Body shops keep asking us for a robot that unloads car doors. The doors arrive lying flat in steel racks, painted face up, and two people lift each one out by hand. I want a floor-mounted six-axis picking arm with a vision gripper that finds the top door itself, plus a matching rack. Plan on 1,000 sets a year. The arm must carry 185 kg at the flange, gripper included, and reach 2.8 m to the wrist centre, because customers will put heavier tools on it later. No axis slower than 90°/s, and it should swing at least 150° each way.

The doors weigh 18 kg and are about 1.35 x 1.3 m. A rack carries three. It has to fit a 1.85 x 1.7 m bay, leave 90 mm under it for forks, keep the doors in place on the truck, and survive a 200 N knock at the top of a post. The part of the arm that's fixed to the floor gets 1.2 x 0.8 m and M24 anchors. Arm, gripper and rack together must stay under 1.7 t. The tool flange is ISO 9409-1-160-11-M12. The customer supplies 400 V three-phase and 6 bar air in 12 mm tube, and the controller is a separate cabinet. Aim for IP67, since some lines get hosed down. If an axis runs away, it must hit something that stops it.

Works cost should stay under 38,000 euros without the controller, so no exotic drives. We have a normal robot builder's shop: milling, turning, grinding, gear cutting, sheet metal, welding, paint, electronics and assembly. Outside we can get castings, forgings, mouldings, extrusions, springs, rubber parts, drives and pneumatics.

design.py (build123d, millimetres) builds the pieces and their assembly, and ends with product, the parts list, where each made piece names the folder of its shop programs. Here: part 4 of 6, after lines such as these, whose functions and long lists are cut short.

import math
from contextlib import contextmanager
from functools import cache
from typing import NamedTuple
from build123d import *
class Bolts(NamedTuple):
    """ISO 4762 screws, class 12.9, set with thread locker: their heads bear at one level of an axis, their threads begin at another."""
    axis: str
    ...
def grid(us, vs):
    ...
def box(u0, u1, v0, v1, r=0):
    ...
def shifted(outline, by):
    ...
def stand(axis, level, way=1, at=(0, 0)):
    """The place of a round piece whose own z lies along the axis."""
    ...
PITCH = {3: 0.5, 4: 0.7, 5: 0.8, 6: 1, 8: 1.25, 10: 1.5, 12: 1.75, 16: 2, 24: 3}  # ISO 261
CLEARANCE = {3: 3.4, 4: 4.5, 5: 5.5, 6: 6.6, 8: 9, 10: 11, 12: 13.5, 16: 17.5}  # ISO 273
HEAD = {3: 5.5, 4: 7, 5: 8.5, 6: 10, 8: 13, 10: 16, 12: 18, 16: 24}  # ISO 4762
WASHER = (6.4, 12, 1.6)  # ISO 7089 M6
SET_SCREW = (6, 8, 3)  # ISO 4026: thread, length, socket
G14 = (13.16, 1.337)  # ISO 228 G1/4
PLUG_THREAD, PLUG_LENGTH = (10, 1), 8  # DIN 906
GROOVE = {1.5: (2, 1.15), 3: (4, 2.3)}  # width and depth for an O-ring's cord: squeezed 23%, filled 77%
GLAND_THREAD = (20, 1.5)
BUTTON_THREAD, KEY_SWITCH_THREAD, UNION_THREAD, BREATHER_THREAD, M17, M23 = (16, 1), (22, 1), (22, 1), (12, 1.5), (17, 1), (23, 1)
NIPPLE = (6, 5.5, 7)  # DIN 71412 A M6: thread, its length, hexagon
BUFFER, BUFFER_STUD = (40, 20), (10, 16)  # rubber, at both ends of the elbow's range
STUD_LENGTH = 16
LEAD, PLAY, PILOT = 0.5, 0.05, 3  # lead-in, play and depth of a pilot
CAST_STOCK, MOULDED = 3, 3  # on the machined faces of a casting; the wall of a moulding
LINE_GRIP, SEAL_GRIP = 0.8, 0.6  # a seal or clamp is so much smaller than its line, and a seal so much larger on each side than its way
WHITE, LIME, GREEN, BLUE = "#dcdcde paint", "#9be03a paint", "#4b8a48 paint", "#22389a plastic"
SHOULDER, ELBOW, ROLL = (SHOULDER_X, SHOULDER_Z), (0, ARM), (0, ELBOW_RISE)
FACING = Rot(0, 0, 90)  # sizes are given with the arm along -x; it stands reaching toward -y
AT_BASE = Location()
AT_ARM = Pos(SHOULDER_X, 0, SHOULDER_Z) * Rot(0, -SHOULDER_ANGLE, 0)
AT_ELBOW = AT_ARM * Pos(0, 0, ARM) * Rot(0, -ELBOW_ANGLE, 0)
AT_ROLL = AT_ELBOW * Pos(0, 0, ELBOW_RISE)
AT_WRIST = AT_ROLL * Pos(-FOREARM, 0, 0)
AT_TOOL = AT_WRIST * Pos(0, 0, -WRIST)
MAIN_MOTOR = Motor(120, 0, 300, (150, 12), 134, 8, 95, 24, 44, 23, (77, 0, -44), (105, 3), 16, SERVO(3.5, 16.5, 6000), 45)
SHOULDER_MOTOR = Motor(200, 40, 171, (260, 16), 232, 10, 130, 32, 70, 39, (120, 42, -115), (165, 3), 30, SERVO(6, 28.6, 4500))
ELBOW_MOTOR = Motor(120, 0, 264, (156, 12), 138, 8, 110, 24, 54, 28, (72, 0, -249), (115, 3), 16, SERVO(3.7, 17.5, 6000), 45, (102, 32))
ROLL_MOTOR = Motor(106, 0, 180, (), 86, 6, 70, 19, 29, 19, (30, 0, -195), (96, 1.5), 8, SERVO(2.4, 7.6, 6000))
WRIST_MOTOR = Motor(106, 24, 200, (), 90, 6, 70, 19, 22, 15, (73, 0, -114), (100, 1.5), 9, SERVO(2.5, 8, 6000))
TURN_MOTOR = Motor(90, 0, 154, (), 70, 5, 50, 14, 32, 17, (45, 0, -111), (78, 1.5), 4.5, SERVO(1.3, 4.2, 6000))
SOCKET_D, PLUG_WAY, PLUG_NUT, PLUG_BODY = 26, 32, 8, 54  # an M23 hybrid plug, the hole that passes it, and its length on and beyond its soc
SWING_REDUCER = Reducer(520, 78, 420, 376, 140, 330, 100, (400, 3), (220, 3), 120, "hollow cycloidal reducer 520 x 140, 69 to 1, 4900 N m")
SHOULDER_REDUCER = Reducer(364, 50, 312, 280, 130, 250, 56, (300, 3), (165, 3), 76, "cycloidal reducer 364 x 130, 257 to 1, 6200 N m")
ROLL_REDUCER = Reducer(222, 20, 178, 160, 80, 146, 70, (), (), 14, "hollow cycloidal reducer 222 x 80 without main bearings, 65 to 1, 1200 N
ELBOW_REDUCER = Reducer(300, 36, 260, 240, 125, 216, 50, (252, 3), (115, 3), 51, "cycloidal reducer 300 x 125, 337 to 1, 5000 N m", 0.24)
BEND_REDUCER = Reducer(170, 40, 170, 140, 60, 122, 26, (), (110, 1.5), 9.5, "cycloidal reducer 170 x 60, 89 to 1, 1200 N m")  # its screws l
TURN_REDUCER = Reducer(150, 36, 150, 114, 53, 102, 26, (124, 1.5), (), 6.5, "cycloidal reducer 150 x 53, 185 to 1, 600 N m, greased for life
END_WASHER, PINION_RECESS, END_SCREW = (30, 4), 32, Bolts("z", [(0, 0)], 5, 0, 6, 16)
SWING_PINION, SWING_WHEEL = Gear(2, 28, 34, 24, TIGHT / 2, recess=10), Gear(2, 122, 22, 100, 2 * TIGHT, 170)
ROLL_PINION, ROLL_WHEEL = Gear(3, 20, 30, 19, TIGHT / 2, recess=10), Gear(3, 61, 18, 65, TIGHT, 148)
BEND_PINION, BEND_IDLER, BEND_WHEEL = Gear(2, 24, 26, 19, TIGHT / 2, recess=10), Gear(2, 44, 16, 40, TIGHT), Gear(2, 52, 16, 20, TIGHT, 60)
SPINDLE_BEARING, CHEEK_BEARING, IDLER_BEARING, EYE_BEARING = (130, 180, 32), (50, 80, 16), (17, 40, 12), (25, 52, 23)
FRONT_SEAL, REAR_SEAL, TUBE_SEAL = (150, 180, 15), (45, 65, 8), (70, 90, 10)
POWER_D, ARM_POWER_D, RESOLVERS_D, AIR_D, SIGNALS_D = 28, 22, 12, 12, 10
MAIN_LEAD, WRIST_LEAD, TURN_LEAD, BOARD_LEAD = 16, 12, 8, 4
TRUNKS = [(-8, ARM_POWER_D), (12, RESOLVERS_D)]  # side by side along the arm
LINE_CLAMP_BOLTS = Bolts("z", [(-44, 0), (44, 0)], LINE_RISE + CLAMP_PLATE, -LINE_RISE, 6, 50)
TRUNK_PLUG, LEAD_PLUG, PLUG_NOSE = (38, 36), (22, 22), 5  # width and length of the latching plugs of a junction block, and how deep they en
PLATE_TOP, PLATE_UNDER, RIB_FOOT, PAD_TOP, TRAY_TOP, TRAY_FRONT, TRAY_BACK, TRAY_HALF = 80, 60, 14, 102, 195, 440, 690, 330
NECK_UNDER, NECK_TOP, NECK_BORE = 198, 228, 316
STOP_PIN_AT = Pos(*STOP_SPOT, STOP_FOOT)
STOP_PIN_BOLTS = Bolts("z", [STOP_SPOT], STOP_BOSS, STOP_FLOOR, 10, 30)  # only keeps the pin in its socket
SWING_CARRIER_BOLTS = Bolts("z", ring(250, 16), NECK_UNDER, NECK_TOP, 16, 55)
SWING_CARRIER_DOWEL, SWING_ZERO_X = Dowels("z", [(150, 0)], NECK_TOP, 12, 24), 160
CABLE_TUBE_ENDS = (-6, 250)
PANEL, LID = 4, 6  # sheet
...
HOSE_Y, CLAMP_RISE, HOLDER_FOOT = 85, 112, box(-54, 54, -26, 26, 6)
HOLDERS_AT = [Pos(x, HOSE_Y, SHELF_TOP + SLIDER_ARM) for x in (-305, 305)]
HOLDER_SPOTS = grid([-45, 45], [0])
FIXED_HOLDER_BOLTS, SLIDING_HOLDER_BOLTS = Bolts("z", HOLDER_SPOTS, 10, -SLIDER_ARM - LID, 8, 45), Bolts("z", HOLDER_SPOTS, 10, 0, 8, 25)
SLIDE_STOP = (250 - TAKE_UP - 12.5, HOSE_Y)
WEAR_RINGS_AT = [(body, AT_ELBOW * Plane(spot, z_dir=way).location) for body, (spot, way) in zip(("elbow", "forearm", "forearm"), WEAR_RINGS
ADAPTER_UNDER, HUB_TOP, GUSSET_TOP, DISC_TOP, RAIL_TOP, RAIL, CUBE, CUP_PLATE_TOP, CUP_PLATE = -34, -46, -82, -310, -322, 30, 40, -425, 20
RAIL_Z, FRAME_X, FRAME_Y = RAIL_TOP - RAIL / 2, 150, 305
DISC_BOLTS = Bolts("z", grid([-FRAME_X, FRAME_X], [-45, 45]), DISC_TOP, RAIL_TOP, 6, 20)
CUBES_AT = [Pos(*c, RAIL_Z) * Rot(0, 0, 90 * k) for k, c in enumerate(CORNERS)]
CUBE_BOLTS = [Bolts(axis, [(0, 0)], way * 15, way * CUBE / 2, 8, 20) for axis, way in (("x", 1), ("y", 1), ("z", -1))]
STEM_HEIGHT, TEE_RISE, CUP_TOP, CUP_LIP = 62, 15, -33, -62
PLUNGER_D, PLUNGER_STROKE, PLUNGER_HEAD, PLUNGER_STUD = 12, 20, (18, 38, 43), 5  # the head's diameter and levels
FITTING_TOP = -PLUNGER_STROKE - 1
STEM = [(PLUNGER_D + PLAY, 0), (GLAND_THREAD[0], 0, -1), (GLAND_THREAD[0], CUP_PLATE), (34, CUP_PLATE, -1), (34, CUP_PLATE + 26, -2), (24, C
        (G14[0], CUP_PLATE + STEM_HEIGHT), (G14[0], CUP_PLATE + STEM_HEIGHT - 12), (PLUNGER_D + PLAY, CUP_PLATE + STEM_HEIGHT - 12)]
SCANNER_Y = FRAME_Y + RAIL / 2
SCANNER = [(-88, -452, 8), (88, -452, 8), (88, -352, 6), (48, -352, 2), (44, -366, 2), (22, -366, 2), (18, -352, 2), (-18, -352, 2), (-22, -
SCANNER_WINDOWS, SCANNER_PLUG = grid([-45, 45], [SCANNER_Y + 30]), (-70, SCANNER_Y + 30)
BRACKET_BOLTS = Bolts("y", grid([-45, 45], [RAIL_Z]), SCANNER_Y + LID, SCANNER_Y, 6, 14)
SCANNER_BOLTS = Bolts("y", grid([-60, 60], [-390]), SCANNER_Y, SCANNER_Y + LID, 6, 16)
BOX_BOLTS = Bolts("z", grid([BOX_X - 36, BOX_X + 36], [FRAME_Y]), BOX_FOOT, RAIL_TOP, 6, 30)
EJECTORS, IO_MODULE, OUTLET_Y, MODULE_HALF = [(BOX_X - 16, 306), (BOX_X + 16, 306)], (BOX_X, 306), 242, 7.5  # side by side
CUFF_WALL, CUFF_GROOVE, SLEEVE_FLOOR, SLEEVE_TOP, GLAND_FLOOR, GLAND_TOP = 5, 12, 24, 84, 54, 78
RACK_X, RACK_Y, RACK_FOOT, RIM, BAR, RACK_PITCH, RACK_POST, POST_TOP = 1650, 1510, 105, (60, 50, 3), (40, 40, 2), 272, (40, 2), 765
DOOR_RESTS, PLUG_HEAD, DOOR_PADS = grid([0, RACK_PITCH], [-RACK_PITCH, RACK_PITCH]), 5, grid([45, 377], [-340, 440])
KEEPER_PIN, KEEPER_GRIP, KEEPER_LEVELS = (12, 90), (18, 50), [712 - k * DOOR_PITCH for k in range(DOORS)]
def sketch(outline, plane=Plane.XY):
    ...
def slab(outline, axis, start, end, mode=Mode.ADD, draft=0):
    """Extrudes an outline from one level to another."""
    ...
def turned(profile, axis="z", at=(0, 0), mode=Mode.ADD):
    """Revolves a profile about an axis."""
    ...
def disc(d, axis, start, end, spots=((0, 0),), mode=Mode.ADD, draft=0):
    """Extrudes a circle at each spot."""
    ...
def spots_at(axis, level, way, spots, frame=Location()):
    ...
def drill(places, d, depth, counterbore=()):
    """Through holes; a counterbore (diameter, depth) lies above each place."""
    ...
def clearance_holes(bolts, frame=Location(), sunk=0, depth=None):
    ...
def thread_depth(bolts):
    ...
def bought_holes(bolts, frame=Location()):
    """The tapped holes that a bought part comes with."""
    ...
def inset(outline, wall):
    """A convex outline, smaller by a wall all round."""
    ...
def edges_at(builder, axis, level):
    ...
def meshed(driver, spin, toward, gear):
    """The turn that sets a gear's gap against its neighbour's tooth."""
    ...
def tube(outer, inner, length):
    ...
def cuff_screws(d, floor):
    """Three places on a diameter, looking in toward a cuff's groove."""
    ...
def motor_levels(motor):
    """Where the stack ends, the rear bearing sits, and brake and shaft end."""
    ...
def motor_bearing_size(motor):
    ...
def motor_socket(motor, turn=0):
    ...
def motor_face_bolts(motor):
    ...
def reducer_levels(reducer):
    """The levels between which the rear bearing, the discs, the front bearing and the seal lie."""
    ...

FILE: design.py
def raceway(size, tapered, gap):
    """The line between a bearing's rings: over the balls, or along the taper rollers, which stay with the inner ring."""
    bore, outer, width = size
    middle, rise = (bore + outer) / 2 + gap, (outer - bore) / 4
    if tapered:
        return [(middle + 1.4 * rise, 0), (middle, width)]
    return [(middle - 1, 0), (middle - 1, 0.15 * width), (middle + 1.4 * rise, width / 2, 0.25 * width), (middle - 1, 0.85 * width), (middle - 1, width)]


def make_inner_ring(size, tapered=False):
    with BuildPart() as inner:
        turned([(size[0], size[2], -0.5), (size[0], 0, -0.5), *raceway(size, tapered, -0.03)])
    return inner.part


def make_outer_ring(size, tapered=False):
    with BuildPart() as outer:
        turned([(size[1], size[2], -0.5), (size[1], 0, -0.5), *raceway(size, tapered, 0.03)])
    return outer.part


def make_shaft_seal(size):
    bore, outer, width = size
    with BuildPart() as seal:
        turned([(bore + 3, 0), (outer, 0, -0.5), (outer, width, -0.5), (outer - 5, width), (outer - 5, 2.5), (bore + 6, 2.5), (bore + 6, width - 1), (bore, width - 1), (bore, width - 3)])
    return seal.part


def make_o_ring(bore, cord):
    with BuildPart() as o_ring:
        Torus((bore + cord) / 2, cord / 2)
    return o_ring.part


def make_nut(m, flats, height, insert=0):
    with BuildPart() as nut:
        with BuildSketch():
            RegularPolygon(flats / 2, 6, major_radius=False)
        extrude(amount=height)
        turned([(m, 0), (flats - 0.2, 0), (1.2 * flats, 0.07 * flats), (1.2 * flats, height - 0.07 * flats), (flats - 0.2, height), (m, height)], mode=Mode.INTERSECT)
        if insert:
            turned([(m, height), (flats - 0.8, height), (flats - 0.8, height + insert, -0.9), (m, height + insert)])
    return nut.part


def make_set_screw(d, length, socket):
    with BuildPart() as screw:
        turned([(0, -length), (d, -length, -0.6), (d, 0), (0, 0)])
        with BuildSketch():
            RegularPolygon(socket / 2, 6, major_radius=False)
        extrude(amount=-0.45 * length, mode=Mode.SUBTRACT)
    return screw.part


def make_dowel(d, length):
    with BuildPart() as pin:
        turned([(0, 0), (d, 0, -0.1 * d), (d, length, -0.1 * d), (0, length)])
    return pin.part


def studded(d, height, thread, length, bore=0):
    """A round part that stands on z = 0 and is screwed in by its stud: buffer, plug, socket, button or fitting."""
    with BuildPart() as part:
        turned([(bore, -length), (thread, -length, -0.6), (thread, 0), (d, 0), (d, height, -1), (bore, height)])
    return part.part


def make_bush(size):
    return tube(size[1], size[0], size[2])


def make_insert():
    with BuildPart() as insert:
        turned(box(6, 7, -12, 0))
    return insert.part


def make_washer():
    return tube(WASHER[1], WASHER[0], WASHER[2])


def make_shim_washer():
    return tube(24, IDLER_BEARING[0] + 0.1, IDLER_WASHER)


def make_signal_inlet():
    return studded(27, 22, GLAND_THREAD[0], 12)

def make_air_inlet():
    (low, high), d = UNION_ENDS, UNION_THREAD[0]
    with BuildPart() as union:
        add(make_nut(d, *UNION_NUT))
        turned([(AIR_D, low), (18, low), (18, low + 4), (d, low + 4, -0.6), (d, high - 4, -0.6), (18, high - 4), (18, high), (AIR_D, high),
                (AIR_D, high - UNION_SOCKET), (9, high - UNION_SOCKET), (9, low + UNION_SOCKET), (AIR_D, low + UNION_SOCKET)])
    return union.part


def make_breather():
    return studded(17, 8, BREATHER_THREAD[0], 10)


def make_battery_gland():
    return studded(17, 18, BREATHER_THREAD[0], 10, BOARD_LEAD)


def make_grease_nipple():
    d, length, flats = NIPPLE
    with BuildPart() as nipple:
        with BuildSketch():
            RegularPolygon(flats / 2, 6, major_radius=False)
        extrude(amount=3)
        turned([(0, -length), (d, -length, -0.6), (d, 3), (4.9, 4.4), (4.9, 5.8), (6.5, 6.8), (6.5, 7.9), (3.2, 10.5), (0, 10.5)])
        disc(2.5, "z", -length, 9, mode=Mode.SUBTRACT)  # a ball closes it
    return nipple.part


def make_brake_button():
    return studded(19, 5, BUTTON_THREAD[0], 20)


def make_arm_buffer():
    return studded(*BUFFER, *BUFFER_STUD)


def make_slide_buffer():
    return studded(25, 20, 6, LID)


def make_glide():
    return studded(14, SLIDER_UNDER - SHELF_TOP - 0.3, 6, 8)


def make_oil_plug():
    return make_set_screw(PLUG_THREAD[0], PLUG_LENGTH, 5)


def make_oil_pipe():
    with BuildPart() as pipe:
        add(studded(*OIL_PIPE, PLUG_THREAD[0], PLUG_LENGTH, 6))
        disc(PLUG_THREAD[0], "z", OIL_PIPE[1] - PLUG_LENGTH - 2, OIL_PIPE[1], mode=Mode.SUBTRACT)
    return pipe.part


def make_key_switch():
    with BuildPart() as switch:
        add(studded(29, 14, KEY_SWITCH_THREAD[0], 40))
        slab(box(-4, 4, -1, 1), "z", 4, 14, Mode.SUBTRACT)
    return switch.part


def make_motor_plug():
    with BuildPart() as plug:
        add(studded(21, PLUG_REACH + 8, M17[0], 5))
        disc(12, "x", 0, PLUG_OUTLET, [(0, PLUG_REACH)])
    return plug.part


def make_earth_terminal():
    with BuildPart() as terminal:
        disc(12, "z", 0, 1)
        slab(box(0, 12.8, -2.38, 2.38), "z", 0, 1)
        disc(6.4, "z", 0, 1, mode=Mode.SUBTRACT)
        turned(box(3.6, 5.6, 12.2, 18.4), "x", EARTH_LEAD[1:])
    return terminal.part


def make_earth_sleeve():
    with BuildPart() as sleeve:
        turned(box(5.66, 6.7, 13, EARTH_LEAD[0]), "x", EARTH_LEAD[1:])
    return sleeve.part


def make_post_buffer():
    with BuildPart() as buffer:
        turned([(0, -35), (26, -35, 2), (26, 0), (10, 0), (10, -STUD_LENGTH - 1), (0, -STUD_LENGTH - 1)])
    return buffer.part


def make_standoff(length, m=3, stud=PANEL):
    with BuildPart() as standoff:
        with BuildSketch():
            RegularPolygon(HEAD[m] / 2, 6, major_radius=False)
        extrude(amount=-length)
        disc(m, "z", -length, -length - stud)
        disc(m, "z", 0, -2.5 * m, mode=Mode.SUBTRACT)
    return standoff.part


def make_power_inlet():
    with BuildPart() as inlet:
        slab(box(-70, 70, -21.5, 21.5, 4), "z", 0, 5)
        slab(box(-60, 60, -21, 21, 5), "z", 5, 28)
        slab(box(-52, 52, -17, 17, 4), "z", -18, 0)
        slab(box(-55, 55, -17, 17, 3), "z", 14, 28, Mode.SUBTRACT)
        disc(CLEARANCE[4], "z", 0, 5, shifted(POWER_BOLTS.spots, (-POWER_INLET[0], -POWER_INLET[1])), Mode.SUBTRACT)
    return inlet.part


def plug_for(d):
    return TRUNK_PLUG if d > MAIN_LEAD else LEAD_PLUG


def make_junction(outline, bolts, face, sockets):
    with BuildPart() as block:
        slab(outline, bolts.axis, bolts.face, face)
        clearance_holes(bolts, sunk=abs(face - bolts.head))
        for d, place in sockets.values():
            extrude(sketch(plug_nose(plug_for(d)[0] + 2 * PLAY), Plane(place)), PLUG_NOSE + LEAD, both=True, mode=Mode.SUBTRACT)
    return block.part


def plug_nose(width):
    return box(5 - width / 2, width / 2 - 5, 5 - width / 2, width / 2 - 5, 1)[:3] + [(5 - width / 2, width / 2 - 5, -4)]  # the cut corner keys it


def make_latching_plug(width, length):
    with BuildPart() as plug:
        slab(box(-width / 2, width / 2, -width / 2, width / 2, 4), "z", 0, length)
        chamfer(edges_at(plug, "z", length), 2)
        slab(plug_nose(width), "z", 0, -PLUG_NOSE)
    return plug.part


def make_hybrid_plug():
    with BuildPart() as plug:
        turned([(0, 0), (M23[0], 0), (M23[0], -PLUG_NUT), (SOCKET_D, -PLUG_NUT, -0.5), (SOCKET_D, 14, -0.5), (23, 14), (23, 40), (25, 40), (25, PLUG_BODY, -2), (0, PLUG_BODY)])
    return plug.part


def make_entry_frame():
    with BuildPart() as frame:
        slab(shifted(ENTRY_FRAME, EXIT_CENTRE), "y", ENTRY_BOLTS.face, ENTRY_BOLTS.head)
        slab(shifted(ENTRY_INSERT, EXIT_CENTRE), "y", ENTRY_BOLTS.face, ENTRY_BOLTS.head, Mode.SUBTRACT)
        clearance_holes(ENTRY_BOLTS)
    return frame.part


def make_grommet(bore, hole, wall):
    lip = hole + min(6, hole / 4)
    with BuildPart() as grommet:
        turned([(bore, -2), (lip, -2), (lip, 0), (hole, 0), (hole, wall), (lip, wall), (lip, wall + 2), (bore, wall + 2)])
    return grommet.part


def make_line_seal(outline, axis, start, end, lines, lips=False, grip=SEAL_GRIP):
    """A split rubber block, drawn free: larger than its way, and smaller than each line in it."""
    with BuildPart() as seal:
        slab(inset(outline, -grip), axis, start, end)
        for level, lip in ((start, -2), (end, 2)) * lips:
            slab(inset(outline, -2), axis, level, level + lip)
        for spot, d in lines:
            disc(d - LINE_GRIP, axis, start - 2, end + 2, [spot], Mode.SUBTRACT)
    return seal.part


def make_battery():
    with BuildPart() as pack:
        slab(box(-55, 55, -18, 18, 4), "z", 0, 3)
        slab(box(-40, 40, -22, 22, 6), "z", 0, 36)
        disc(CLEARANCE[4], "z", 0, 3, shifted(BATTERY_BOLTS.spots, (-BATTERY[0], -BATTERY[1])), Mode.SUBTRACT)
    return pack.part


def make_saddle():
    with BuildPart() as saddle:
        slab(box(-40, 40, LID, SADDLE_BOLTS.head), "y", -10, 10)
        slab([(-25, LID), (25, LID), (25, LID + 30, 8), (-25, LID + 30, 8)], "y", -10, 10)
        for x, d in TRUNKS:
            disc(d + 0.5, "y", -10, 10, [(x, SADDLE_RISE)], Mode.SUBTRACT)
        disc(CLEARANCE[5], "z", LID, SADDLE_BOLTS.head, SADDLE_BOLTS.spots, Mode.SUBTRACT)
    return saddle.part


def hose_ribs(d, middle=0, axis="z", at=(0, 0)):
    """Three ribs that catch in the hose's corrugation."""
    for level in (middle - HOSE_PITCH, middle, middle + HOSE_PITCH):
        turned([(d - 4, level - 1), (d + 1, level - 1.5), (d + 1, level + 1.5), (d - 4, level + 1)], axis, at)


def split_seam(profile, axis="z", at=(0, 0)):
    """The seam between the two halves of a ring."""
    with BuildPart() as seam:
        turned([(d + 2, *rest) for d, *rest in profile], axis, at)
        turned([(d - 2, *rest) for d, *rest in profile], axis, at, Mode.SUBTRACT)
        slab(shifted(box(-80, 80, -0.6, 0.6), at), axis, -50, 50, Mode.INTERSECT)
    add(seam.part, mode=Mode.SUBTRACT)


def make_hose_clamp():
    shell = [(HOSE_D, -20), (CLAMP_D, -20, 5), (CLAMP_D, 20, 5), (HOSE_D, 20)]
    with BuildPart() as clamp:
        turned(shell)
        split_seam(shell)
        hose_ribs(HOSE_D)
        slab(box(10, 98, -15, 15, 4), "y", CLAMP_BOLTS.face, CLAMP_BOLTS.head)
        slab(box(-58, -40, -10, 10, 3), "z", -12, 12)  # latch
        disc(CLEARANCE[8], "y", CLAMP_BOLTS.face, CLAMP_BOLTS.head, CLAMP_BOLTS.spots, Mode.SUBTRACT)
    return clamp.part


def make_hose_holder(bore=HOSE_D):
    """At the hose's own bore it grips; with a wider one it only guides."""
    shell = [(bore, -36, 5), (96, -36, 4), (100, -22), (128, -22, 8), (128, 22, 8), (100, 22), (96, 36, 4), (bore, 36, 5)]
    with BuildPart() as holder:
        turned(shell, "x", (0, CLAMP_RISE))
        split_seam(shell, "x", (0, CLAMP_RISE))
        turned(box(120, 140, -6, 6), "x", (0, CLAMP_RISE), Mode.SUBTRACT)  # leaves a rib on each side
        if bore == HOSE_D:
            hose_ribs(HOSE_D, 0, "x", (0, CLAMP_RISE))
        slab(box(-12, 12, -70, -58, 3), "z", CLAMP_RISE - 14, CLAMP_RISE + 14)  # latch
        slab(box(-20, 20, -24, 24, 4), "z", 10, CLAMP_RISE - 50)
        slab(HOLDER_FOOT, "z", 0, 10)
        disc(CLEARANCE[8], "z", 0, 10, HOLDER_SPOTS, Mode.SUBTRACT)
    return holder.part


def make_hose_cuff(d, length):
    with BuildPart() as cuff:
        turned(box(d, d + 2 * CUFF_WALL, 0, length, -LEAD))
        hose_ribs(d, CUFF_GROOVE)
        turned(box(d + CUFF_WALL - 0.4, d + 3 * CUFF_WALL, CUFF_GROOVE - 3.1, CUFF_GROOVE + 3.1), mode=Mode.SUBTRACT)
    return cuff.part


def make_holder_riser():
    with BuildPart() as riser:
        slab(HOLDER_FOOT, "z", -SLIDER_ARM, 0)
        drill(spots_at("z", 0, -1, HOLDER_SPOTS), CLEARANCE[8], SLIDER_ARM)
    return riser.part


def make_wear_ring():
    shell = [(HOSE_D, -23), (112, -23, 18), (112, 23, 18), (HOSE_D, 23)]
    with BuildPart() as piece:
        turned(shell)
        split_seam(shell)
        turned(box(106, 120, -2, 2), mode=Mode.SUBTRACT)  # wear groove
        disc(10, "y", 12, 60, grid([-44, 44], [0]), Mode.SUBTRACT)  # the pockets of its two screws
        disc(7, "y", 12, 16, grid([-44, 44], [0]))
    return piece.part


def make_slot_nut():
    with BuildPart() as nut:
        slab([(-7.5, -2.2), (-7.5, -4.8), (-3.8, -8.6), (3.8, -8.6), (7.5, -4.8), (7.5, -2.2)], "y", -10, 10)
        disc(6, "z", -9, 0, mode=Mode.SUBTRACT)
    return nut.part


def make_cup_stem():
    """The barrel of a spring plunger."""
    d, low, high = PLUNGER_HEAD
    with BuildPart() as stem:
        turned(STEM)
        disc(d + 2 * PLAY, "z", low, high + PLUNGER_STROKE, mode=Mode.SUBTRACT)
        for side in (-1, 1):  # spanner flats
            slab(box(-20, 20, 15 * side, 20 * side), "z", CUP_PLATE + 14, CUP_PLATE + 30, Mode.SUBTRACT)
    return stem.part


def make_plunger_rod():
    (d, low, high), end = PLUNGER_HEAD, FITTING_TOP - PLUNGER_STUD
    with BuildPart() as rod:
        turned([(6, end), (PLUG_THREAD[0], end, -LEAD), (PLUG_THREAD[0], FITTING_TOP), (PLUNGER_D, FITTING_TOP), (PLUNGER_D, low), (d, low), (d, high), (6, high)])
    return rod.part


def make_suction_cup():
    with BuildPart() as cup:
        turned([(14, CUP_TOP), (30, CUP_TOP, 4), (40, CUP_TOP - 12, 12), (48, CUP_LIP), (44, CUP_LIP), (34, CUP_TOP - 14), (14, CUP_TOP - 8)])
    return cup.part


def make_cup_fitting():
    floor = FITTING_TOP - PLUNGER_STUD - 1
    with BuildPart() as fitting:
        turned([(PLUG_THREAD[0], FITTING_TOP), (16, FITTING_TOP), (16, floor - 3, 2), (11, floor - 3), (11, CUP_TOP + 2), (20, CUP_TOP + 2), (20, CUP_TOP), (14, CUP_TOP), (14, CUP_TOP - 8),
                (18, CUP_TOP - 9.5), (15, CUP_TOP - 11), (6, CUP_TOP - 11), (6, floor), (PLUG_THREAD[0], floor)])
        with BuildSketch(Plane.XY.offset(FITTING_TOP)):
            RegularPolygon(8.5, 6, major_radius=False)
            Circle(PLUG_THREAD[0] / 2, mode=Mode.SUBTRACT)
        extrude(amount=-PLUNGER_STUD)
    return fitting.part


def make_tee(ports=2):
    with BuildPart() as tee:
        add(studded(17, 24, G14[0], 8))
        disc(14, "y", -20 * (ports - 1), 20, [(0, TEE_RISE)])
        disc(8, "y", -20 * (ports - 1), 20, [(0, TEE_RISE)], Mode.SUBTRACT)
        disc(6, "z", -8, TEE_RISE, mode=Mode.SUBTRACT)
    return tee.part


def make_scanner():
    with BuildPart() as scanner:
        slab(SCANNER, "y", SCANNER_Y + LID, SCANNER_Y + LID + 48)
        chamfer(edges_at(scanner, "y", SCANNER_Y + LID + 48), 1.5)
        for window in SCANNER_WINDOWS:
            slab(shifted(box(-25, 25, -15, 15, 4), window), "z", SCANNER[0][1], SCANNER[0][1] + 2, Mode.SUBTRACT)
        disc(15, "z", -352, -338, [SCANNER_PLUG])
        bought_holes(SCANNER_BOLTS)
    return scanner.part


def make_scanner_window():
    with BuildPart() as glass:
        slab(box(-25, 25, -15, 15, 4), "z", 0, 2)
    return glass.part


def make_ejector(height=70):
    with BuildPart() as ejector:
        slab(box(-6, 6, -40, 40, 3), "z", 0, 3)
        slab(box(-MODULE_HALF, MODULE_HALF, -28, 28, 1), "z", 0, height)
        disc(CLEARANCE[4], "z", 0, 3, grid([0], [-34, 34]), Mode.SUBTRACT)
    return ejector.part


def make_keeper_pin():
    (d, length), (grip, reach) = KEEPER_PIN, KEEPER_GRIP
    with BuildPart() as pin:
        turned([(0, -length), (d, -length, -1), (d, 0), (grip, 0, -0.5), (grip, reach, 6), (0, reach)])
    return pin.part


def make_post_plug():
    d, wall = RACK_POST
    with BuildPart() as plug:
        turned([(0, 0), (30.4, 0), (30.4, -13), (33.6, -13), (33.6, 0), (d, 0), (d, PLUG_HEAD, 4), (0, PLUG_HEAD)])
        for k in range(1, 5):  # the ribs are wider when free, and drawn as they sit in the tube
            turned(box(32, d - 2 * wall, -2.8 * k, 0.9 - 2.8 * k))
    return plug.part


# ======== putting it together

PLACES, BODIES, BOUGHT, JOINS, ORDER = {}, {"base": []}, {}, [], []
BENCHES = [ORDER]
UP, DOWN, NEAR, FAR, FRONT, BACK = (0, 0, 1), (0, 0, -1), (0, -1, 0), (0, 1, 0), (-1, 0, 0), (1, 0, 0)
FLIP = Rot(180, 0, 0)


def listed(vector):
    return [round(c, 6) for c in vector]


def where(frame, spot=(0, 0, 0)):
    return listed((FACING * frame * Pos(*spot)).position)


def move(frame, by):
    return listed(Vector(where(frame, by)) - Vector(where(frame)))


def heading(frame, way):
    return move(frame, Vector(way).normalized())


def copy_of(name, body, place):
    PLACES.setdefault(name, []).append(place)
    BODIES.setdefault(body, []).append(f"{name}-{len(PLACES[name])}")
    return BODIES[body][-1]


def step(names, way, travel, aside=None, *further):
    route = {"path": [[travel * c for c in way], aside, *further]} if aside else {"from": way, "travel": travel}
    BENCHES[-1].append({"put": names, **route} if BENCHES[-1] else {"put": names})


def put(name, body, place, way=UP, travel=200, **joins):
    """One copy; it comes from a way in its own frame, and is joined to the copies named."""
    copy = copy_of(name, body, place)
    step([copy], heading(place, way), travel)
    JOINS.extend([copy, other, kind] for kind, others in joins.items() for other in ([others] if isinstance(others, str) else others))
    return copy


def screw(bolts, body, frame=AT_BASE, aside=None):
    name, places = f"Screw M{bolts.m}x{bolts.length}", spots_at(bolts.axis, bolts.head, -bolts.way, bolts.spots, frame)
    BOUGHT[name] = {"bought": f"ISO4762 M{bolts.m}x{bolts.length}"}
    step([copy_of(name, body, place) for place in places], heading(places[0], UP), bolts.length + 40, aside and move(frame, aside))


def unit(label, parts, way, travel=300):
    """A bought unit: each part is (name, body, place, its entry in the list of pieces)."""
    BOUGHT.update({name: {"bought": label, "material": "steel", "finish": "steel", **entry} for name, _, _, entry in parts})
    names = [copy_of(name, body, place) for name, body, place, _ in parts]
    step(names, way, travel)
    return names


@contextmanager
def group(name, frame, way, travel, aside=None):
    """What is put inside is built on a bench, and then goes in as one."""
    BENCHES.append([])
    yield
    ORDER.append({"group": name, "steps": BENCHES.pop()})
    step(["@" + name], heading(frame, way), travel, aside and move(frame, aside))


def thread(male, size, start, end, place=Location()):
    d, pitch = size if isinstance(size, tuple) else (size, PITCH[size])
    return {"male": male, "d": d, "pitch": pitch, "from": listed((place * Pos(0, 0, start)).position), "to": listed((place * Pos(0, 0, end)).position)}


def threads_for(bolts, frame=Location()):
    return [thread(False, bolts.m, 0, thread_depth(bolts), place) for place in spots_at(bolts.axis, bolts.face, bolts.way, bolts.spots, frame)]


def fit_o_ring(size, body, face, way):
    """Lays an O-ring into its groove, from the way that the face looks."""
    name = "O-ring {}x{}".format(*size)
    BOUGHT[name] = {"bought": "ORING {}x{}".format(*size), "material": "rubber NBR"}
    put(name, body, face * Pos(Vector(way) * -GROOVE[size[1]][1] / 2), way)


def fit_motor(name, motor, place, body, rotor_body, turn=0, spin=0):
    """Returns the rotor's copy."""
    case, grams = place * Rot(0, 0, turn), lambda share: {"grams": round(1000 * share * motor.kg)}
    socket = thread(motor is not TURN_MOTOR, M17 if motor is TURN_MOTOR else M23, 0, -PLUG_NUT, motor_socket(motor))
    holes, shell = [] if motor.flange else threads_for(motor_face_bolts(motor)), 0.24 if motor.corner else 0.16
    with group(f"{rotor_body} unit", place, DOWN, 300):
        rotor, *_ = unit(motor.label, [
            (f"{name} rotor", rotor_body, place * Rot(0, 0, spin), {**grams(0.38 - shell / 2), "threads": threads_for(END_SCREW, Pos(0, 0, motor.shaft_length))}),
            (f"{name} case", body, case, {**grams(shell), "threads": holes + [socket], "material": "aluminium", "finish": WHITE}),
            (f"{name} stator", body, case, {**grams(0.45 - shell / 2), "finish": "copper"}),
            *[(f"{name} bearing", body, case * Pos(0, 0, z), grams(0.01)) for z in (-4 - motor_bearing_size(motor)[2], motor_levels(motor)[1])],
            (f"{name} brake", body, case, {**grams(0.135), "finish": "blackened steel"}),
            (f"{name} resolver", body, case, {**grams(0.015), "finish": "brass"})], heading(place, DOWN))
        fit_o_ring(motor.o_ring, body, place, UP)
    return rotor


def fit_plug(body, motor, place, turn=0):
    put("Hybrid plug", body, place * motor_socket(motor, turn), travel=20)


def fit_reducer(name, reducer, case, carrier, shaft_body, carrier_threads=(), case_threads=(), way=UP):
    """Case and carrier are each (body, place). Returns the shaft's copy."""
    (a, b, c, d, _), grams = reducer_levels(reducer), lambda share: {"grams": round(1000 * share * reducer.kg)}
    with group(f"{name.lower()} unit", case[1], way, 300):
        shaft, *_ = unit(reducer.label, [
            (f"{name} shaft", shaft_body, case[1], grams(0.03)),
            (f"{name} case", *case, {**grams(reducer.case_share), "finish": WHITE, "threads": list(case_threads)}),
            (f"{name} carrier", *carrier, {**grams(0.68 - reducer.case_share), "threads": list(carrier_threads)}),
            *[(f"{name} disc", carrier[0], carrier[1] * Pos(0, 0, b + k * (c - b) / 2) * Rot(0, 0, 180 * k), grams(0.105)) for k in (0, 1)],
            *[(f"{name} bearing", case[0], case[1] * Pos(0, 0, z), grams(0.038)) for z in (a, c)],
            *[(f"{name} seal", case[0], case[1] * Pos(0, 0, d + 1), {**grams(0.004), "material": "rubber", "finish": "black rubber"})] * (reducer is not ROLL_REDUCER)], heading(case[1], UP))
        if reducer.case_ring:
            fit_o_ring(reducer.case_ring, *case, DOWN)
        if reducer.carrier_ring:
            fit_o_ring(reducer.carrier_ring, carrier[0], carrier[1] * Pos(0, 0, reducer.length), UP)
    return shaft


def fit_bearing(name, label, place, inner_body, outer_body, way=DOWN):
    return unit(label, [(f"{name} inner ring", inner_body, place, {}), (f"{name} outer ring", outer_body, place, {})], heading(place, way), 200)


def fit_pinion(name, motor, place, body, rotor):
    end = place * Pos(0, 0, motor.shaft_length)
    put(name, body, end * Pos(0, 0, -motor.seat), press=rotor)
    put("End washer", body, end * Pos(0, 0, END_SCREW.head - END_WASHER[1]))
    screw(END_SCREW, body, end)


def fit_line_clamp(body, place):
    put("Line clamp", body, place)
    put("Line clamp", body, place * FLIP, DOWN)
    put("Clamp plate", body, place)
    screw(LINE_CLAMP_BOLTS, body, place)


def fit_junction(name, body, frame, sockets, way, travel, aside=None):
    plugs = [("Trunk plug" if d > MAIN_LEAD else "Lead plug", frame * place) for d, place in sockets.values()]
    with group(name.lower(), frame, way, travel, aside):
        unit("modular connector block with keyed latching plugs, 500 V 40 A",
             [(part, body, place, {"material": "PA6", "finish": "grey plastic"}) for part, place in [(name, frame), *plugs]], heading(frame, way))


def fit_board(name, body, place, holes, standoff="Standoff"):
    for hole in holes:
        put(standoff, body, place * Pos(*hole))
    put(name, body, place)
    screw(Bolts("z", holes, BOARD, 0, 3, 8), body, place)


def fit_dowels(pins, body, frame, way, host):
    """Presses them into the host, from which they stand out one way."""
    name = f"Dowel {pins.d}x{pins.length}"
    BOUGHT[name] = {"bought": f"ISO2338 {pins.d}x{pins.length}"}
    for place in spots_at(pins.axis, pins.face - way * pins.length / 2, way, pins.spots, frame):
        put(name, body, place, press=host)


def fit_saddle(body, place):
    put("Cable saddle", body, place)
    screw(SADDLE_BOLTS, body, place)


def fit_cover(name, bolts, at):
    place = AT_ARM * stand("y", bolts.face, 1, at)
    put(name, "arm", place)
    screw(bolts, "arm", AT_ARM)
    fit_saddle("arm", place)


def fit_cuff(name, d, frame, floor):
    put(name, "tool", frame * Pos(0, 0, floor))
    for place in cuff_screws(d + CUFF_WALL + 2 * SET_SCREW[1], floor):
        put("Set screw", "tool", frame * place * FLIP, travel=30)


def build_base():
    put("Base", "base", AT_BASE)
    put("Cable tube", "base", Pos(0, 0, NECK_UNDER), DOWN, 450, press="Base-1")
    put("Stop pin", "base", STOP_PIN_AT)
    screw(STOP_PIN_BOLTS, "base")
    fit_dowels(SWING_CARRIER_DOWEL, "base", AT_BASE, 1, "Base-1")
    put("Tube liner", "base", stand("z", NECK_UNDER + CABLE_TUBE_ENDS[0], -1), travel=350, glue="Cable tube-1")
    fit_line_clamp("base", TRAY_CLAMP_AT)
    put("Breather", "base", stand("x", TRAY_BACK, 1, BREATHER))
    put("Panel gasket", "base", AT_BASE, BACK)
    with group("connector plate", AT_BASE, BACK, 200):
        put("Connector plate", "base", AT_BASE)
        put("Power inlet", "base", stand("x", PANEL_FACE, 1, POWER_INLET))
        screw(POWER_BOLTS, "base")
        for name, spots in (("Signal inlet", SIGNAL_INLETS), ("Air inlet", [AIR_INLET]), ("Brake button", BUTTONS), ("Key switch", [KEY_SWITCH])):
            for place in spots_at("x", PANEL_FACE, 1, spots):
                put(name, "base", place)
        put("Air inlet nut", "base", stand("x", PANEL_FACE - PANEL, -1, AIR_INLET))
        fit_board("Brake board", "base", BRAKE_BOARD_AT, BRAKE_BOARD_HOLES)
    screw(PANEL_BOLTS, "base")
    put("Washer", "base", EARTH_AT * Pos(0, 0, -WASHER[2]))
    unit("crimp ring terminal M6, yellow, 4-6 mm2", [("Earth terminal", "base", EARTH_AT, {"material": "copper, tinned", "finish": "tin", "grams": 1.87}),
                                                     ("Earth sleeve", "base", EARTH_AT, {"material": "pvc", "finish": "yellow plastic", "grams": 0.19})], UP, 200)
    screw(EARTH_BOLTS, "base")
    put("Tray gasket", "base", AT_BASE)
    put("Tray cover", "base", AT_BASE)
    screw(TRAY_BOLTS, "base")


def build_turret():
    with group("turret", AT_BASE, UP, 300):
        put("Turret", "turret", AT_BASE)
        for place in CRUSH_TUBES_AT:
            put("Crush tube", "turret", place, travel=25)
        fit_dowels(SWING_CASE_DOWEL, "turret", AT_BASE, -1, "Turret-1")
        put("Tube seal", "turret", stand("z", GEAR_ROOF + TUBE_SEAL[2], -1), press="Turret-1")
        with group("swing reducer", AT_BASE, DOWN, 200):
            shaft = fit_reducer("Swing reducer", SWING_REDUCER, ("turret", SWING_AT), ("base", SWING_AT), "swing wheel", threads_for(SWING_CARRIER_BOLTS, SWING_AT.inverse()),
                                [thread(False, PLUG_THREAD, 0, -12, SWING_AT.inverse() * SWING_DRAIN_AT)])
            put("Oil plug", "turret", SWING_DRAIN_AT)
            put("Swing wheel", "swing wheel", SWING_AT * Pos(0, 0, SWING_WHEEL_Z), DOWN, press=shaft)
        screw(SWING_CASE_BOLTS, "turret")
        fit_dowels(DOG_DOWEL, "turret", AT_BASE, -1, "Turret-1")
        put("Stop dog", "turret", DOG_AT, DOWN)
        screw(DOG_BOLTS, "turret")
    screw(SWING_CARRIER_BOLTS, "base")
    fit_junction("Junction block", "turret", AT_BASE, TURRET_SOCKETS, (1, 0, 0.05), 70, (0, 400, 0))
    screw(JUNCTION_BOLTS, "turret")
    liner = copy_of("Tube liner", "base", stand("z", NECK_UNDER + CABLE_TUBE_ENDS[1]))
    step([liner], UP, 135, move(AT_BASE, (0, 400, 0)))
    JOINS.append([liner, "Cable tube-1", "glue"])
    fit_line_clamp("turret", RISER_CLAMP_AT)
    put("Floor gasket", "base", AT_BASE, DOWN)
    put("Floor plate", "base", AT_BASE, DOWN)
    screw(FLOOR_BOLTS, "base")
    with group("swing motor", AT_BASE, UP, 700):
        spin = -meshed(SWING_WHEEL, 0, SWING_MOTOR_ANGLE, SWING_PINION)
        rotor = fit_motor("Main motor", MAIN_MOTOR, SWING_MOTOR_AT, "turret", "swing rotor", SWING_MOTOR_TURN, spin)
        fit_pinion("Swing pinion", MAIN_MOTOR, SWING_MOTOR_AT * Rot(0, 0, spin), "swing rotor", rotor)
    screw(SWING_MOTOR_BOLTS, "turret")
    fit_plug("turret", MAIN_MOTOR, SWING_MOTOR_AT, SWING_MOTOR_TURN)
    put("Oil plug", "turret", Pos(*SWING_PLUG, MOTOR_PAD))
    fit_dowels(SHOULDER_CASE_DOWEL, "turret", AT_BASE, 1, "Turret-1")
    fit_reducer("Shoulder reducer", SHOULDER_REDUCER, ("turret", SHOULDER_CASE_AT), ("arm", AT_ARM * SHOULDER_CARRIER_AT), "shoulder rotor",
                threads_for(SHOULDER_CARRIER_BOLTS, SHOULDER_CARRIER_AT.inverse()))
    screw(SHOULDER_CASE_BOLTS, "turret")
    fit_motor("Shoulder motor", SHOULDER_MOTOR, SHOULDER_MOTOR_AT, "turret", "shoulder rotor", SHOULDER_MOTOR_TURN)
    screw(SHOULDER_MOTOR_BOLTS, "turret")
    plug = copy_of("Hybrid plug", "turret", SHOULDER_MOTOR_AT * motor_socket(SHOULDER_MOTOR, SHOULDER_MOTOR_TURN))
    step([plug], DOWN, 40, *[move(AT_BASE, by) for by in ((277, 0, 0), (0, 0, -40), (0, 450, 0))])  # through the board's window
    for place in spots_at("y", PORT_FACE, -1, SHOULDER_PORTS):
        put("Oil pipe", "turret", place)
        put("Oil plug", "turret", place * Pos(0, 0, OIL_PIPE[1]))
    put("Shoulder cover", "turret", SHOULDER_COVER_AT)
    screw(SHOULDER_COVER_BOLTS, "turret")
    put("Board gasket", "turret", AT_BASE, FAR, 450)
    with group("board cover", AT_BASE, FAR, 450):
        put("Board cover", "turret", AT_BASE)
        fit_board("Measuring board", "turret", MEASURING_BOARD_AT, MEASURING_BOARD_HOLES, "Short standoff")
    screw(BOARD_COVER_BOLTS, "turret")
    unit("split cable entry frame, size 24B, IP67, with flat seal and slit inserts for five lines", [
        ("Entry frame", "turret", AT_BASE, {"material": "PA6", "finish": "black plastic"}),
        ("Grommet", "turret", AT_BASE, {"material": "rubber", "finish": "black rubber"})], heading(AT_BASE, FAR))
    screw(ENTRY_BOLTS, "turret")
    put("Battery", "turret", stand("y", WALL_NEAR, -1, BATTERY))
    screw(BATTERY_BOLTS, "turret")
    put("Battery gland", "turret", stand("y", WALL_NEAR, -1, BATTERY_LEAD))
    put("Battery hood", "turret", AT_BASE, NEAR)
    screw(HOOD_BOLTS, "turret")
    for place in spots_at("y", WALL_NEAR, -1, WING_SCREWS):
        put("Screw M8x12", "turret", place)

def build_lower_arm():
    with group("lower arm", AT_ARM, FAR, 400):
        put("Lower arm", "arm", AT_ARM)
        for pins in (SHOULDER_CARRIER_DOWEL, ELBOW_CARRIER_DOWEL):
            fit_dowels(pins, "arm", AT_ARM, -1, "Lower arm-1")
        put("Cable guard", "arm", AT_ARM * GUARD_AT)
        for place in spots_at("z", GUARD_SEAT, 1, GUARD_BOLTS.spots, AT_ARM * GUARD_AT):
            put("Washer", "arm", place)
        screw(GUARD_BOLTS, "arm", AT_ARM * GUARD_AT)
    screw(SHOULDER_CARRIER_BOLTS, "arm", AT_ARM)
    for place in ARM_PLUGS_AT:
        put("Oil plug", "arm", AT_ARM * place * FLIP)
    fit_cover("Hub cover", HUB_COVER_BOLTS, (0, 0))
    with group("balancer", AT_BASE, (1, 0, 1), 900):
        put("Balancer can", "can", AT_CAN)
        for name, level in (("Rod bush", CAN_NOSE + ROD_WIPER[2] + 1), ("Rod wiper", CAN_NOSE)):
            put(name, "can", AT_CAN * Pos(0, 0, level), DOWN, press="Balancer can-1")
        for side in (-1, 1):
            put("Pivot bush", "can", AT_CAN * stand("y", side * CAN_BOSS, -side), DOWN, press="Balancer can-1")
        for name, level in (("Outer spring", CAN_SEAT), ("Inner spring", CAN_SEAT), ("Innermost spring", CAN_RING)):
            put(name, "can", AT_CAN * Pos(0, 0, level), travel=600)
        with group("piston rod", AT_CAN, UP, 700):
            put("Piston", "rod", ROD_AT * Pos(0, 0, ROD_LENGTH))
            put("Stop sleeve", "rod", AT_CAN * Pos(0, 0, CAN_STOP + STROKE), DOWN, weld="Piston-1")
            BENCHES[-1].append({"put": [copy_of("Guide ring", "rod", ROD_AT * Pos(0, 0, ROD_LENGTH + PISTON_GROOVE[0]))], "in_place": "wound"})
            put("Balancer rod", "rod", ROD_AT, DOWN, 300)
            put("Rod nut", "rod", ROD_AT * Pos(0, 0, ROD_LENGTH + PISTON[-1][1]))
        with group("rod eye", AT_CAN, DOWN, 100):
            put("Rod eye", "rod", EYE_AT)
            _, outer = fit_bearing("Eye bearing", "sealed spherical roller bearing BS2-2205, 25 x 52 x 23", EYE_AT * Pos(0, 0, -EYE_BEARING[2] / 2), "arm", "rod", UP)
            JOINS.append([outer, "Rod eye-1", "press"])
        put("Set screw", "rod", EYE_AT * EYE_SCREW_AT)
        for side in (EYE_AT, EYE_AT * FLIP):
            put("Eye spacer", "arm", side)
        put("Balancer cap", "can", AT_CAN * Pos(0, 0, CAN_END))  # a press holds the springs' 6 kN until it is screwed down
        screw(CAN_BOLTS, "can", AT_CAN)
    for place in TRUNNION_PINS_AT:
        put("Trunnion pin", "turret", place, DOWN)
        screw(TRUNNION_BOLTS, "turret", place)
        put("Grease nipple", "turret", place * stand("z", TRUNNION_BOLTS.head, -1))
    put("Crank pin", "arm", AT_ARM * CRANK_PIN_AT, DOWN)
    screw(CRANK_BOLTS, "arm", AT_ARM * CRANK_PIN_AT)
    for body, place in (("turret", TURRET_CLAMP_AT), ("arm", AT_ARM * ARM_CLAMP_AT)):
        put("Hose clamp", body, place, FAR)
        screw(CLAMP_BOLTS, body, place)


def build_upper_arm():
    with group("upper arm", AT_BASE, NEAR, 400):
        put("Elbow housing", "elbow", AT_ELBOW)
        for place in ELBOW_BUFFERS_AT:
            put("Arm buffer", "elbow", AT_ELBOW * place)
        for place in spots_at("y", ELBOW_DISC, -1, ELBOW_PLUGS, AT_ELBOW):
            put("Oil plug", "elbow", place)
        fit_dowels(ELBOW_CASE_DOWEL, "elbow", AT_ELBOW, 1, "Elbow housing-1")
        fit_reducer("Elbow reducer", ELBOW_REDUCER, ("elbow", AT_ELBOW * ELBOW_CASE_AT), ("arm", AT_ARM * ELBOW_CARRIER_AT), "elbow rotor",
                    threads_for(ELBOW_CARRIER_BOLTS, ELBOW_CARRIER_AT.inverse()))
        screw(ELBOW_CASE_BOLTS, "elbow", AT_ELBOW)
        fit_motor("Elbow motor", ELBOW_MOTOR, ELBOW_MOTOR_AT, "elbow", "elbow rotor")
        screw(ELBOW_MOTOR_BOLTS, "elbow", AT_ELBOW)
        fit_plug("elbow", ELBOW_MOTOR, ELBOW_MOTOR_AT)
        label = "taper roller bearing 32926, 130 x 180 x 32"
        cone, cup = fit_bearing("Front bearing", label, AT_ROLL * stand("x", FRONT_BEARING_X), "forearm", "elbow")
        put("Front seal", "elbow", AT_ROLL * stand("x", HOUSING_FRONT), DOWN, press="Elbow housing-1")
        with group("forearm", AT_ROLL, FRONT, 500):
            put("Forearm", "forearm", AT_ROLL)
            fit_dowels(SPINDLE_DOWEL, "forearm", AT_ROLL, 1, "Forearm-1")
            put("Spindle", "forearm", AT_ROLL * SPINDLE_AT, press=cone)
            screw(SPINDLE_BOLTS, "forearm", AT_ROLL)
            fit_dowels(ROLL_CARRIER_DOWEL, "forearm", AT_ROLL, 1, "Spindle-1")
            put("Roll tube", "forearm", AT_ROLL * stand("x", SPINDLE_END - TUBE_SEAT), press="Spindle-1")
        _, rear_cup = fit_bearing("Rear bearing", label, AT_ROLL * stand("x", REAR_BEARING_X, -1), "forearm", "elbow")
        JOINS.extend([outer, "Elbow housing-1", "press"] for outer in (cup, rear_cup))
        put("Preload ring", "forearm", AT_ROLL * stand("x", REAR_BEARING_X))
        for pins in (ROLL_CASE_DOWEL, COVER_DOWELS):
            fit_dowels(pins, "elbow", AT_ROLL, 1, "Elbow housing-1")
        with group("roll reducer", AT_ROLL, BACK, 300):
            shaft = fit_reducer("Roll reducer", ROLL_REDUCER, ("elbow", AT_ROLL * ROLL_REDUCER_AT), ("forearm", AT_ROLL * ROLL_REDUCER_AT), "roll wheel", way=DOWN)
            put("Roll wheel", "roll wheel", AT_ROLL * ROLL_REDUCER_AT * Pos(0, 0, ROLL_WHEEL_Z), DOWN, press=shaft)
        screw(ROLL_CARRIER_BOLTS, "forearm", AT_ROLL)
        screw(ROLL_CASE_BOLTS, "elbow", AT_ROLL)
        with group("gear cover", AT_ROLL, BACK, 200):
            put("Gear cover", "elbow", AT_ROLL)
            put("Rear seal", "elbow", AT_ROLL * stand("x", GEAR_COVER_FACE, -1), DOWN, press="Gear cover-1")
            put("Harness seal", "elbow", AT_ROLL, BACK, press="Gear cover-1")
            put("Seal keeper", "elbow", AT_ROLL, BACK)
            screw(KEEPER_BOLTS, "elbow", AT_ROLL)
            for place in spots_at("x", GEAR_COVER_FACE, 1, ROLL_PLUGS, AT_ROLL):
                put("Oil plug", "elbow", place)
            with group("roll motor", AT_ROLL, BACK, 200):
                spin = meshed(ROLL_WHEEL, 0, -ROLL_MOTOR_ANGLE, ROLL_PINION)
                rotor = fit_motor("Roll motor", ROLL_MOTOR, ROLL_MOTOR_AT, "elbow", "roll rotor", spin=spin)
                fit_pinion("Roll pinion", ROLL_MOTOR, ROLL_MOTOR_AT * Rot(0, 0, spin), "roll rotor", rotor)
            screw(ROLL_MOTOR_BOLTS, "elbow", AT_ROLL)
        screw(GEAR_COVER_BOLTS, "elbow", AT_ROLL)  # on flange sealant
        for place in spots_at("x", ELBOW_JUNCTION_BOLTS.face, 1, ELBOW_JUNCTION_BOLTS.spots, AT_ROLL):
            put("Junction pillar", "elbow", place)
        fit_junction("Elbow junction block", "elbow", AT_ROLL, ELBOW_SOCKETS, BACK, 200)
        screw(ELBOW_JUNCTION_BOLTS, "elbow", AT_ROLL)
        put("Cap gasket", "elbow", AT_ROLL, BACK)
        with group("cable cap", AT_ROLL, BACK, 300):
            put("Cable cap", "elbow", AT_ROLL)
            for name, (spot, _) in zip(("Large cap grommet", "Cap grommet"), CAP_OUTLETS):
                put(name, "elbow", AT_ROLL * stand("x", CAP_END - MOULDED, 1, spot))
        screw(CAP_BOLTS, "elbow", AT_ROLL)
        fit_plug("elbow", ROLL_MOTOR, ROLL_MOTOR_AT)
        put("Cable duct", "elbow", AT_ELBOW, NEAR)
        screw(DUCT_BOLTS, "elbow", AT_ELBOW)
    screw(ELBOW_CARRIER_BOLTS, "arm", AT_ARM)
    fit_cover("Head cover", HEAD_COVER_BOLTS, ELBOW)


def build_wrist():
    with group("wrist", AT_WRIST, FRONT, 200):
        put("Wrist housing", "forearm", AT_WRIST)
        for pins, way in ((BEND_CARRIER_DOWEL, -1), (WRIST_DOWEL, 1)):
            fit_dowels(pins, "forearm", AT_WRIST, way, "Wrist housing-1")
        with group("tilt", AT_WRIST, NEAR, 300):
            put("Tilt housing", "tilt", AT_WRIST)
            for pins, way in ((TURN_CASE_DOWEL, -1), (BEND_CASE_DOWEL, 1)):
                fit_dowels(pins, "tilt", AT_WRIST, way, "Tilt housing-1")
            with group("turn motor", AT_WRIST, DOWN, 250):
                put("Motor plate", "tilt", AT_WRIST * Pos(0, 0, TILT_FOOT))
                fit_motor("Turn motor", TURN_MOTOR, TURN_MOTOR_AT, "tilt", "turn rotor", TURN_MOTOR_TURN)
                screw(TURN_MOTOR_BOLTS, "tilt", AT_WRIST)
            fit_reducer("Turn reducer", TURN_REDUCER, ("tilt", AT_WRIST * TURN_CASE_AT), ("tool", AT_TOOL * TURN_CARRIER_AT), "turn rotor",
                        threads_for(TURN_CARRIER_BOLTS, TURN_CARRIER_AT.inverse()))
            screw(TURN_CASE_BOLTS, "tilt", AT_WRIST)
            with group("tool flange", AT_TOOL, DOWN, 200):
                put("Tool flange", "tool", AT_TOOL)
                fit_dowels(TURN_CARRIER_DOWEL, "tool", AT_TOOL, 1, "Tool flange-1")
            screw(TURN_CARRIER_BOLTS, "tool", AT_TOOL)
            shaft = fit_reducer("Bend reducer", BEND_REDUCER, ("tilt", AT_WRIST * BEND_AT), ("forearm", AT_WRIST * BEND_AT), "bend wheel", threads_for(BEND_CARRIER_BOLTS, BEND_AT.inverse()))
            screw(BEND_CASE_BOLTS, "tilt", AT_WRIST)
        screw(BEND_CARRIER_BOLTS, "forearm", AT_WRIST)
        put("Bend wheel", "bend wheel", AT_WRIST * stand("y", GEARS_Y), press=shaft)
        spins = [0]
        for driver, gear in ((BEND_WHEEL, BEND_IDLER), (BEND_IDLER, BEND_IDLER), (BEND_IDLER, BEND_PINION)):
            spins.append(meshed(driver, spins[-1], 0, gear))
        with group("bend motor", AT_WRIST, NEAR, 300):
            rotor = fit_motor("Wrist motor", WRIST_MOTOR, BEND_MOTOR_AT, "forearm", "bend rotor", spin=spins[-1])
            fit_pinion("Bend pinion", WRIST_MOTOR, BEND_MOTOR_AT * Rot(0, 0, spins[-1]), "bend rotor", rotor)
        screw(BEND_MOTOR_BOLTS, "forearm", AT_WRIST)
        for body, spot, spin in zip(("front idler", "rear idler"), IDLERS, spins[1:]):
            floor = AT_WRIST * stand("y", GEAR_FLOOR, 1, spot)
            put("Shim washer", "forearm", floor)
            with group(body, floor, UP, 100):
                idler = put("Bend idler", body, floor * Pos(0, 0, IDLER_WASHER) * Rot(0, 0, spin))
                inner, outer = fit_bearing("Idler bearing", "deep groove ball bearing 6203, 17 x 40 x 12", floor * Pos(0, 0, IDLER_WASHER), "forearm", body)
                JOINS.append([outer, idler, "press"])
            put("Idler pin", "forearm", floor, press=["Wrist housing-1", inner])
        fit_dowels(CHEEK_DOWELS, "forearm", AT_WRIST, -1, "Wrist housing-1")
        with group("support cheek", AT_WRIST, NEAR, 150):
            put("Support cheek", "forearm", AT_WRIST)
            _, outer = fit_bearing("Cheek bearing", "sealed ball bearing 6010, 50 x 80 x 16", AT_WRIST * stand("y", STUB_END), "tilt", "forearm", UP)
            JOINS.append([outer, "Support cheek-1", "press"])
        screw(CHEEK_BOLTS, "forearm", AT_WRIST)
        fit_plug("forearm", WRIST_MOTOR, BEND_MOTOR_AT)
        for name in ("Lead cassette", "Lead clamp"):
            put(name, "forearm", AT_WRIST, NEAR)
        screw(LEAD_CLAMP_BOLTS, "forearm", AT_WRIST)
        put("Motor plug", "tilt", AT_WRIST * MOTOR_PLUG_AT)
        for place in BEND_PLUGS_AT:
            put("Oil plug", "forearm", AT_WRIST * place)
        for bolts in (NEAR_LID_BOLTS, FAR_LID_BOLTS):
            put("Wrist lid", "forearm", AT_WRIST * stand("y", bolts.face, -bolts.way))  # on flange sealant
            screw(bolts, "forearm", AT_WRIST)
    for spot in WRIST_BOLTS.spots:
        screw(WRIST_BOLTS._replace(spots=[spot]), "forearm", AT_WRIST, (0, *spot))


def build_retractor():
    for spot in POSTS[1:]:
        put("Retractor post", "elbow", AT_ELBOW * Pos(*spot, POST_FOOT))
    with group("retractor", AT_ELBOW, UP, 250):
        on_shelf = AT_ELBOW * Pos(0, 0, SHELF_TOP)
        put("Retractor shelf", "elbow", AT_ELBOW)
        put("Apron grommet", "elbow", AT_ELBOW * stand("y", SHELF_FAR, 1, APRON_WAY))
        with group("trunk guide", AT_ELBOW, FAR, 100):
            put("Trunk guide", "elbow", AT_ELBOW)
            fit_saddle("elbow", AT_ELBOW * GUIDE_SADDLE_AT)
        screw(TRUNK_GUIDE_BOLTS, "elbow", AT_ELBOW)
        for name in ("Retractor post", "Post buffer"):
            put(name, "elbow", AT_ELBOW * Pos(*POSTS[0], POST_FOOT), DOWN)
        screw(POST_BOLTS._replace(spots=POSTS[:1]), "elbow", AT_ELBOW)
        with group("nose", on_shelf, UP, 100):
            put("Retractor nose", "elbow", on_shelf)
            for place in spots_at("z", 0, -1, NOSE_BOLTS.spots, on_shelf):
                put("Insert", "elbow", place, press="Retractor nose-1")  # knurled, and set hot
        screw(NOSE_BOLTS, "elbow", AT_ELBOW)
        put("Guide rod", "elbow", AT_ELBOW * stand("x", NOSE_FACE - 20, 1, GUIDE), travel=800)
        put("Retractor spring", "elbow", AT_ELBOW * stand("x", NOSE_FACE, 1, GUIDE), travel=800)
        with group("slider", AT_ELBOW, BACK, 200):
            put("Slider", "slider", AT_ELBOW)
            for end, way in ((SLIDER_FRONT, 1), (SLIDER_BACK, -1)):
                put("Slider bush", "slider", AT_ELBOW * stand("x", end, way, GUIDE), DOWN, press="Slider-1")
            for place in spots_at("z", SLIDER_UNDER, -1, GLIDES, AT_ELBOW):
                put("Glide", "slider", place)
        put("End block", "elbow", AT_ELBOW, BACK)
        screw(END_BLOCK_BOLTS, "elbow", AT_ELBOW)
        put("Slide buffer", "elbow", on_shelf * Pos(*SLIDE_STOP))
    screw(POST_BOLTS._replace(spots=POSTS[1:]), "elbow", AT_ELBOW)
    screw(APRON_BOLTS, "elbow", AT_ELBOW)
    put("Retractor cover", "elbow", on_shelf)
    screw(RETRACTOR_COVER_BOLTS, "elbow", AT_ELBOW)
    put("Cover strip", "elbow", on_shelf, NEAR, glue="Retractor cover-1")
    put("Holder riser", "elbow", AT_ELBOW * HOLDERS_AT[0])
    for name, body, place, bolts in zip(("Hose guide", "Hose holder"), ("elbow", "slider"), HOLDERS_AT, (FIXED_HOLDER_BOLTS, SLIDING_HOLDER_BOLTS)):
        put(name, body, AT_ELBOW * place)
        screw(bolts, body, AT_ELBOW * place)
    for place in spots_at("z", FIXED_HOLDER_BOLTS.face, -1, HOLDER_SPOTS, AT_ELBOW * HOLDERS_AT[0]):
        put("Holder nut", "elbow", place, travel=40)
    for body, place in WEAR_RINGS_AT:  # their halves are screwed together round the hose and ride on it, not on a link
        put("Wear ring", body, place, DOWN, 60)


def build_frame_end(k):
    end = AT_TOOL * Rot(0, 0, 180 * k)
    with group(f"frame end {k + 1}", end, FAR, 100):
        put("Cross rail", "tool", end * stand("x", 0, 1, (FRAME_Y, RAIL_Z)))
        for bolts in [BRACKET_BOLTS] + [BOX_BOLTS] * (k == 0):
            for place in spots_at(bolts.axis, bolts.face, -bolts.way, bolts.spots, end):
                put("Slot nut", "tool", place * Rot(0, 0, 90), NEAR, 300)
        for corner, bolts in zip(CUBES_AT[2:], CUBE_BOLTS):
            put("Corner knuckle", "tool", end * corner)
            screw(bolts, "tool", end * corner)
        with group(f"scanner {k + 1}", end, FAR, 100):
            put("Scanner bracket", "tool", end)
            unit("laser line scanner 24 V 15 W, Ethernet", [
                ("Scanner", "tool", end, {"grams": 1300, "material": "aluminium", "finish": LIME, "threads": threads_for(SCANNER_BOLTS)}),
                *[("Scanner window", "tool", end * Pos(*spot, SCANNER[0][1]), {"grams": 8, "material": "glass", "finish": "#7a1015 plastic"}) for spot in SCANNER_WINDOWS]], heading(end, FAR))
            screw(SCANNER_BOLTS, "tool", end)
        screw(BRACKET_BOLTS, "tool", end)
    if k == 0:
        for side in (-1, 1):
            put("Long rail", "tool", AT_TOOL * stand("y", 0, -1, (side * FRAME_X, RAIL_Z)))
        for spot in reversed(DISC_BOLTS.spots):
            put("Slot nut", "tool", AT_TOOL * Pos(*spot, RAIL_TOP), NEAR, 400)
    for corner, bolts in zip(CUBES_AT[2:], CUBE_BOLTS[1::-1]):
        screw(bolts, "tool", end * corner)
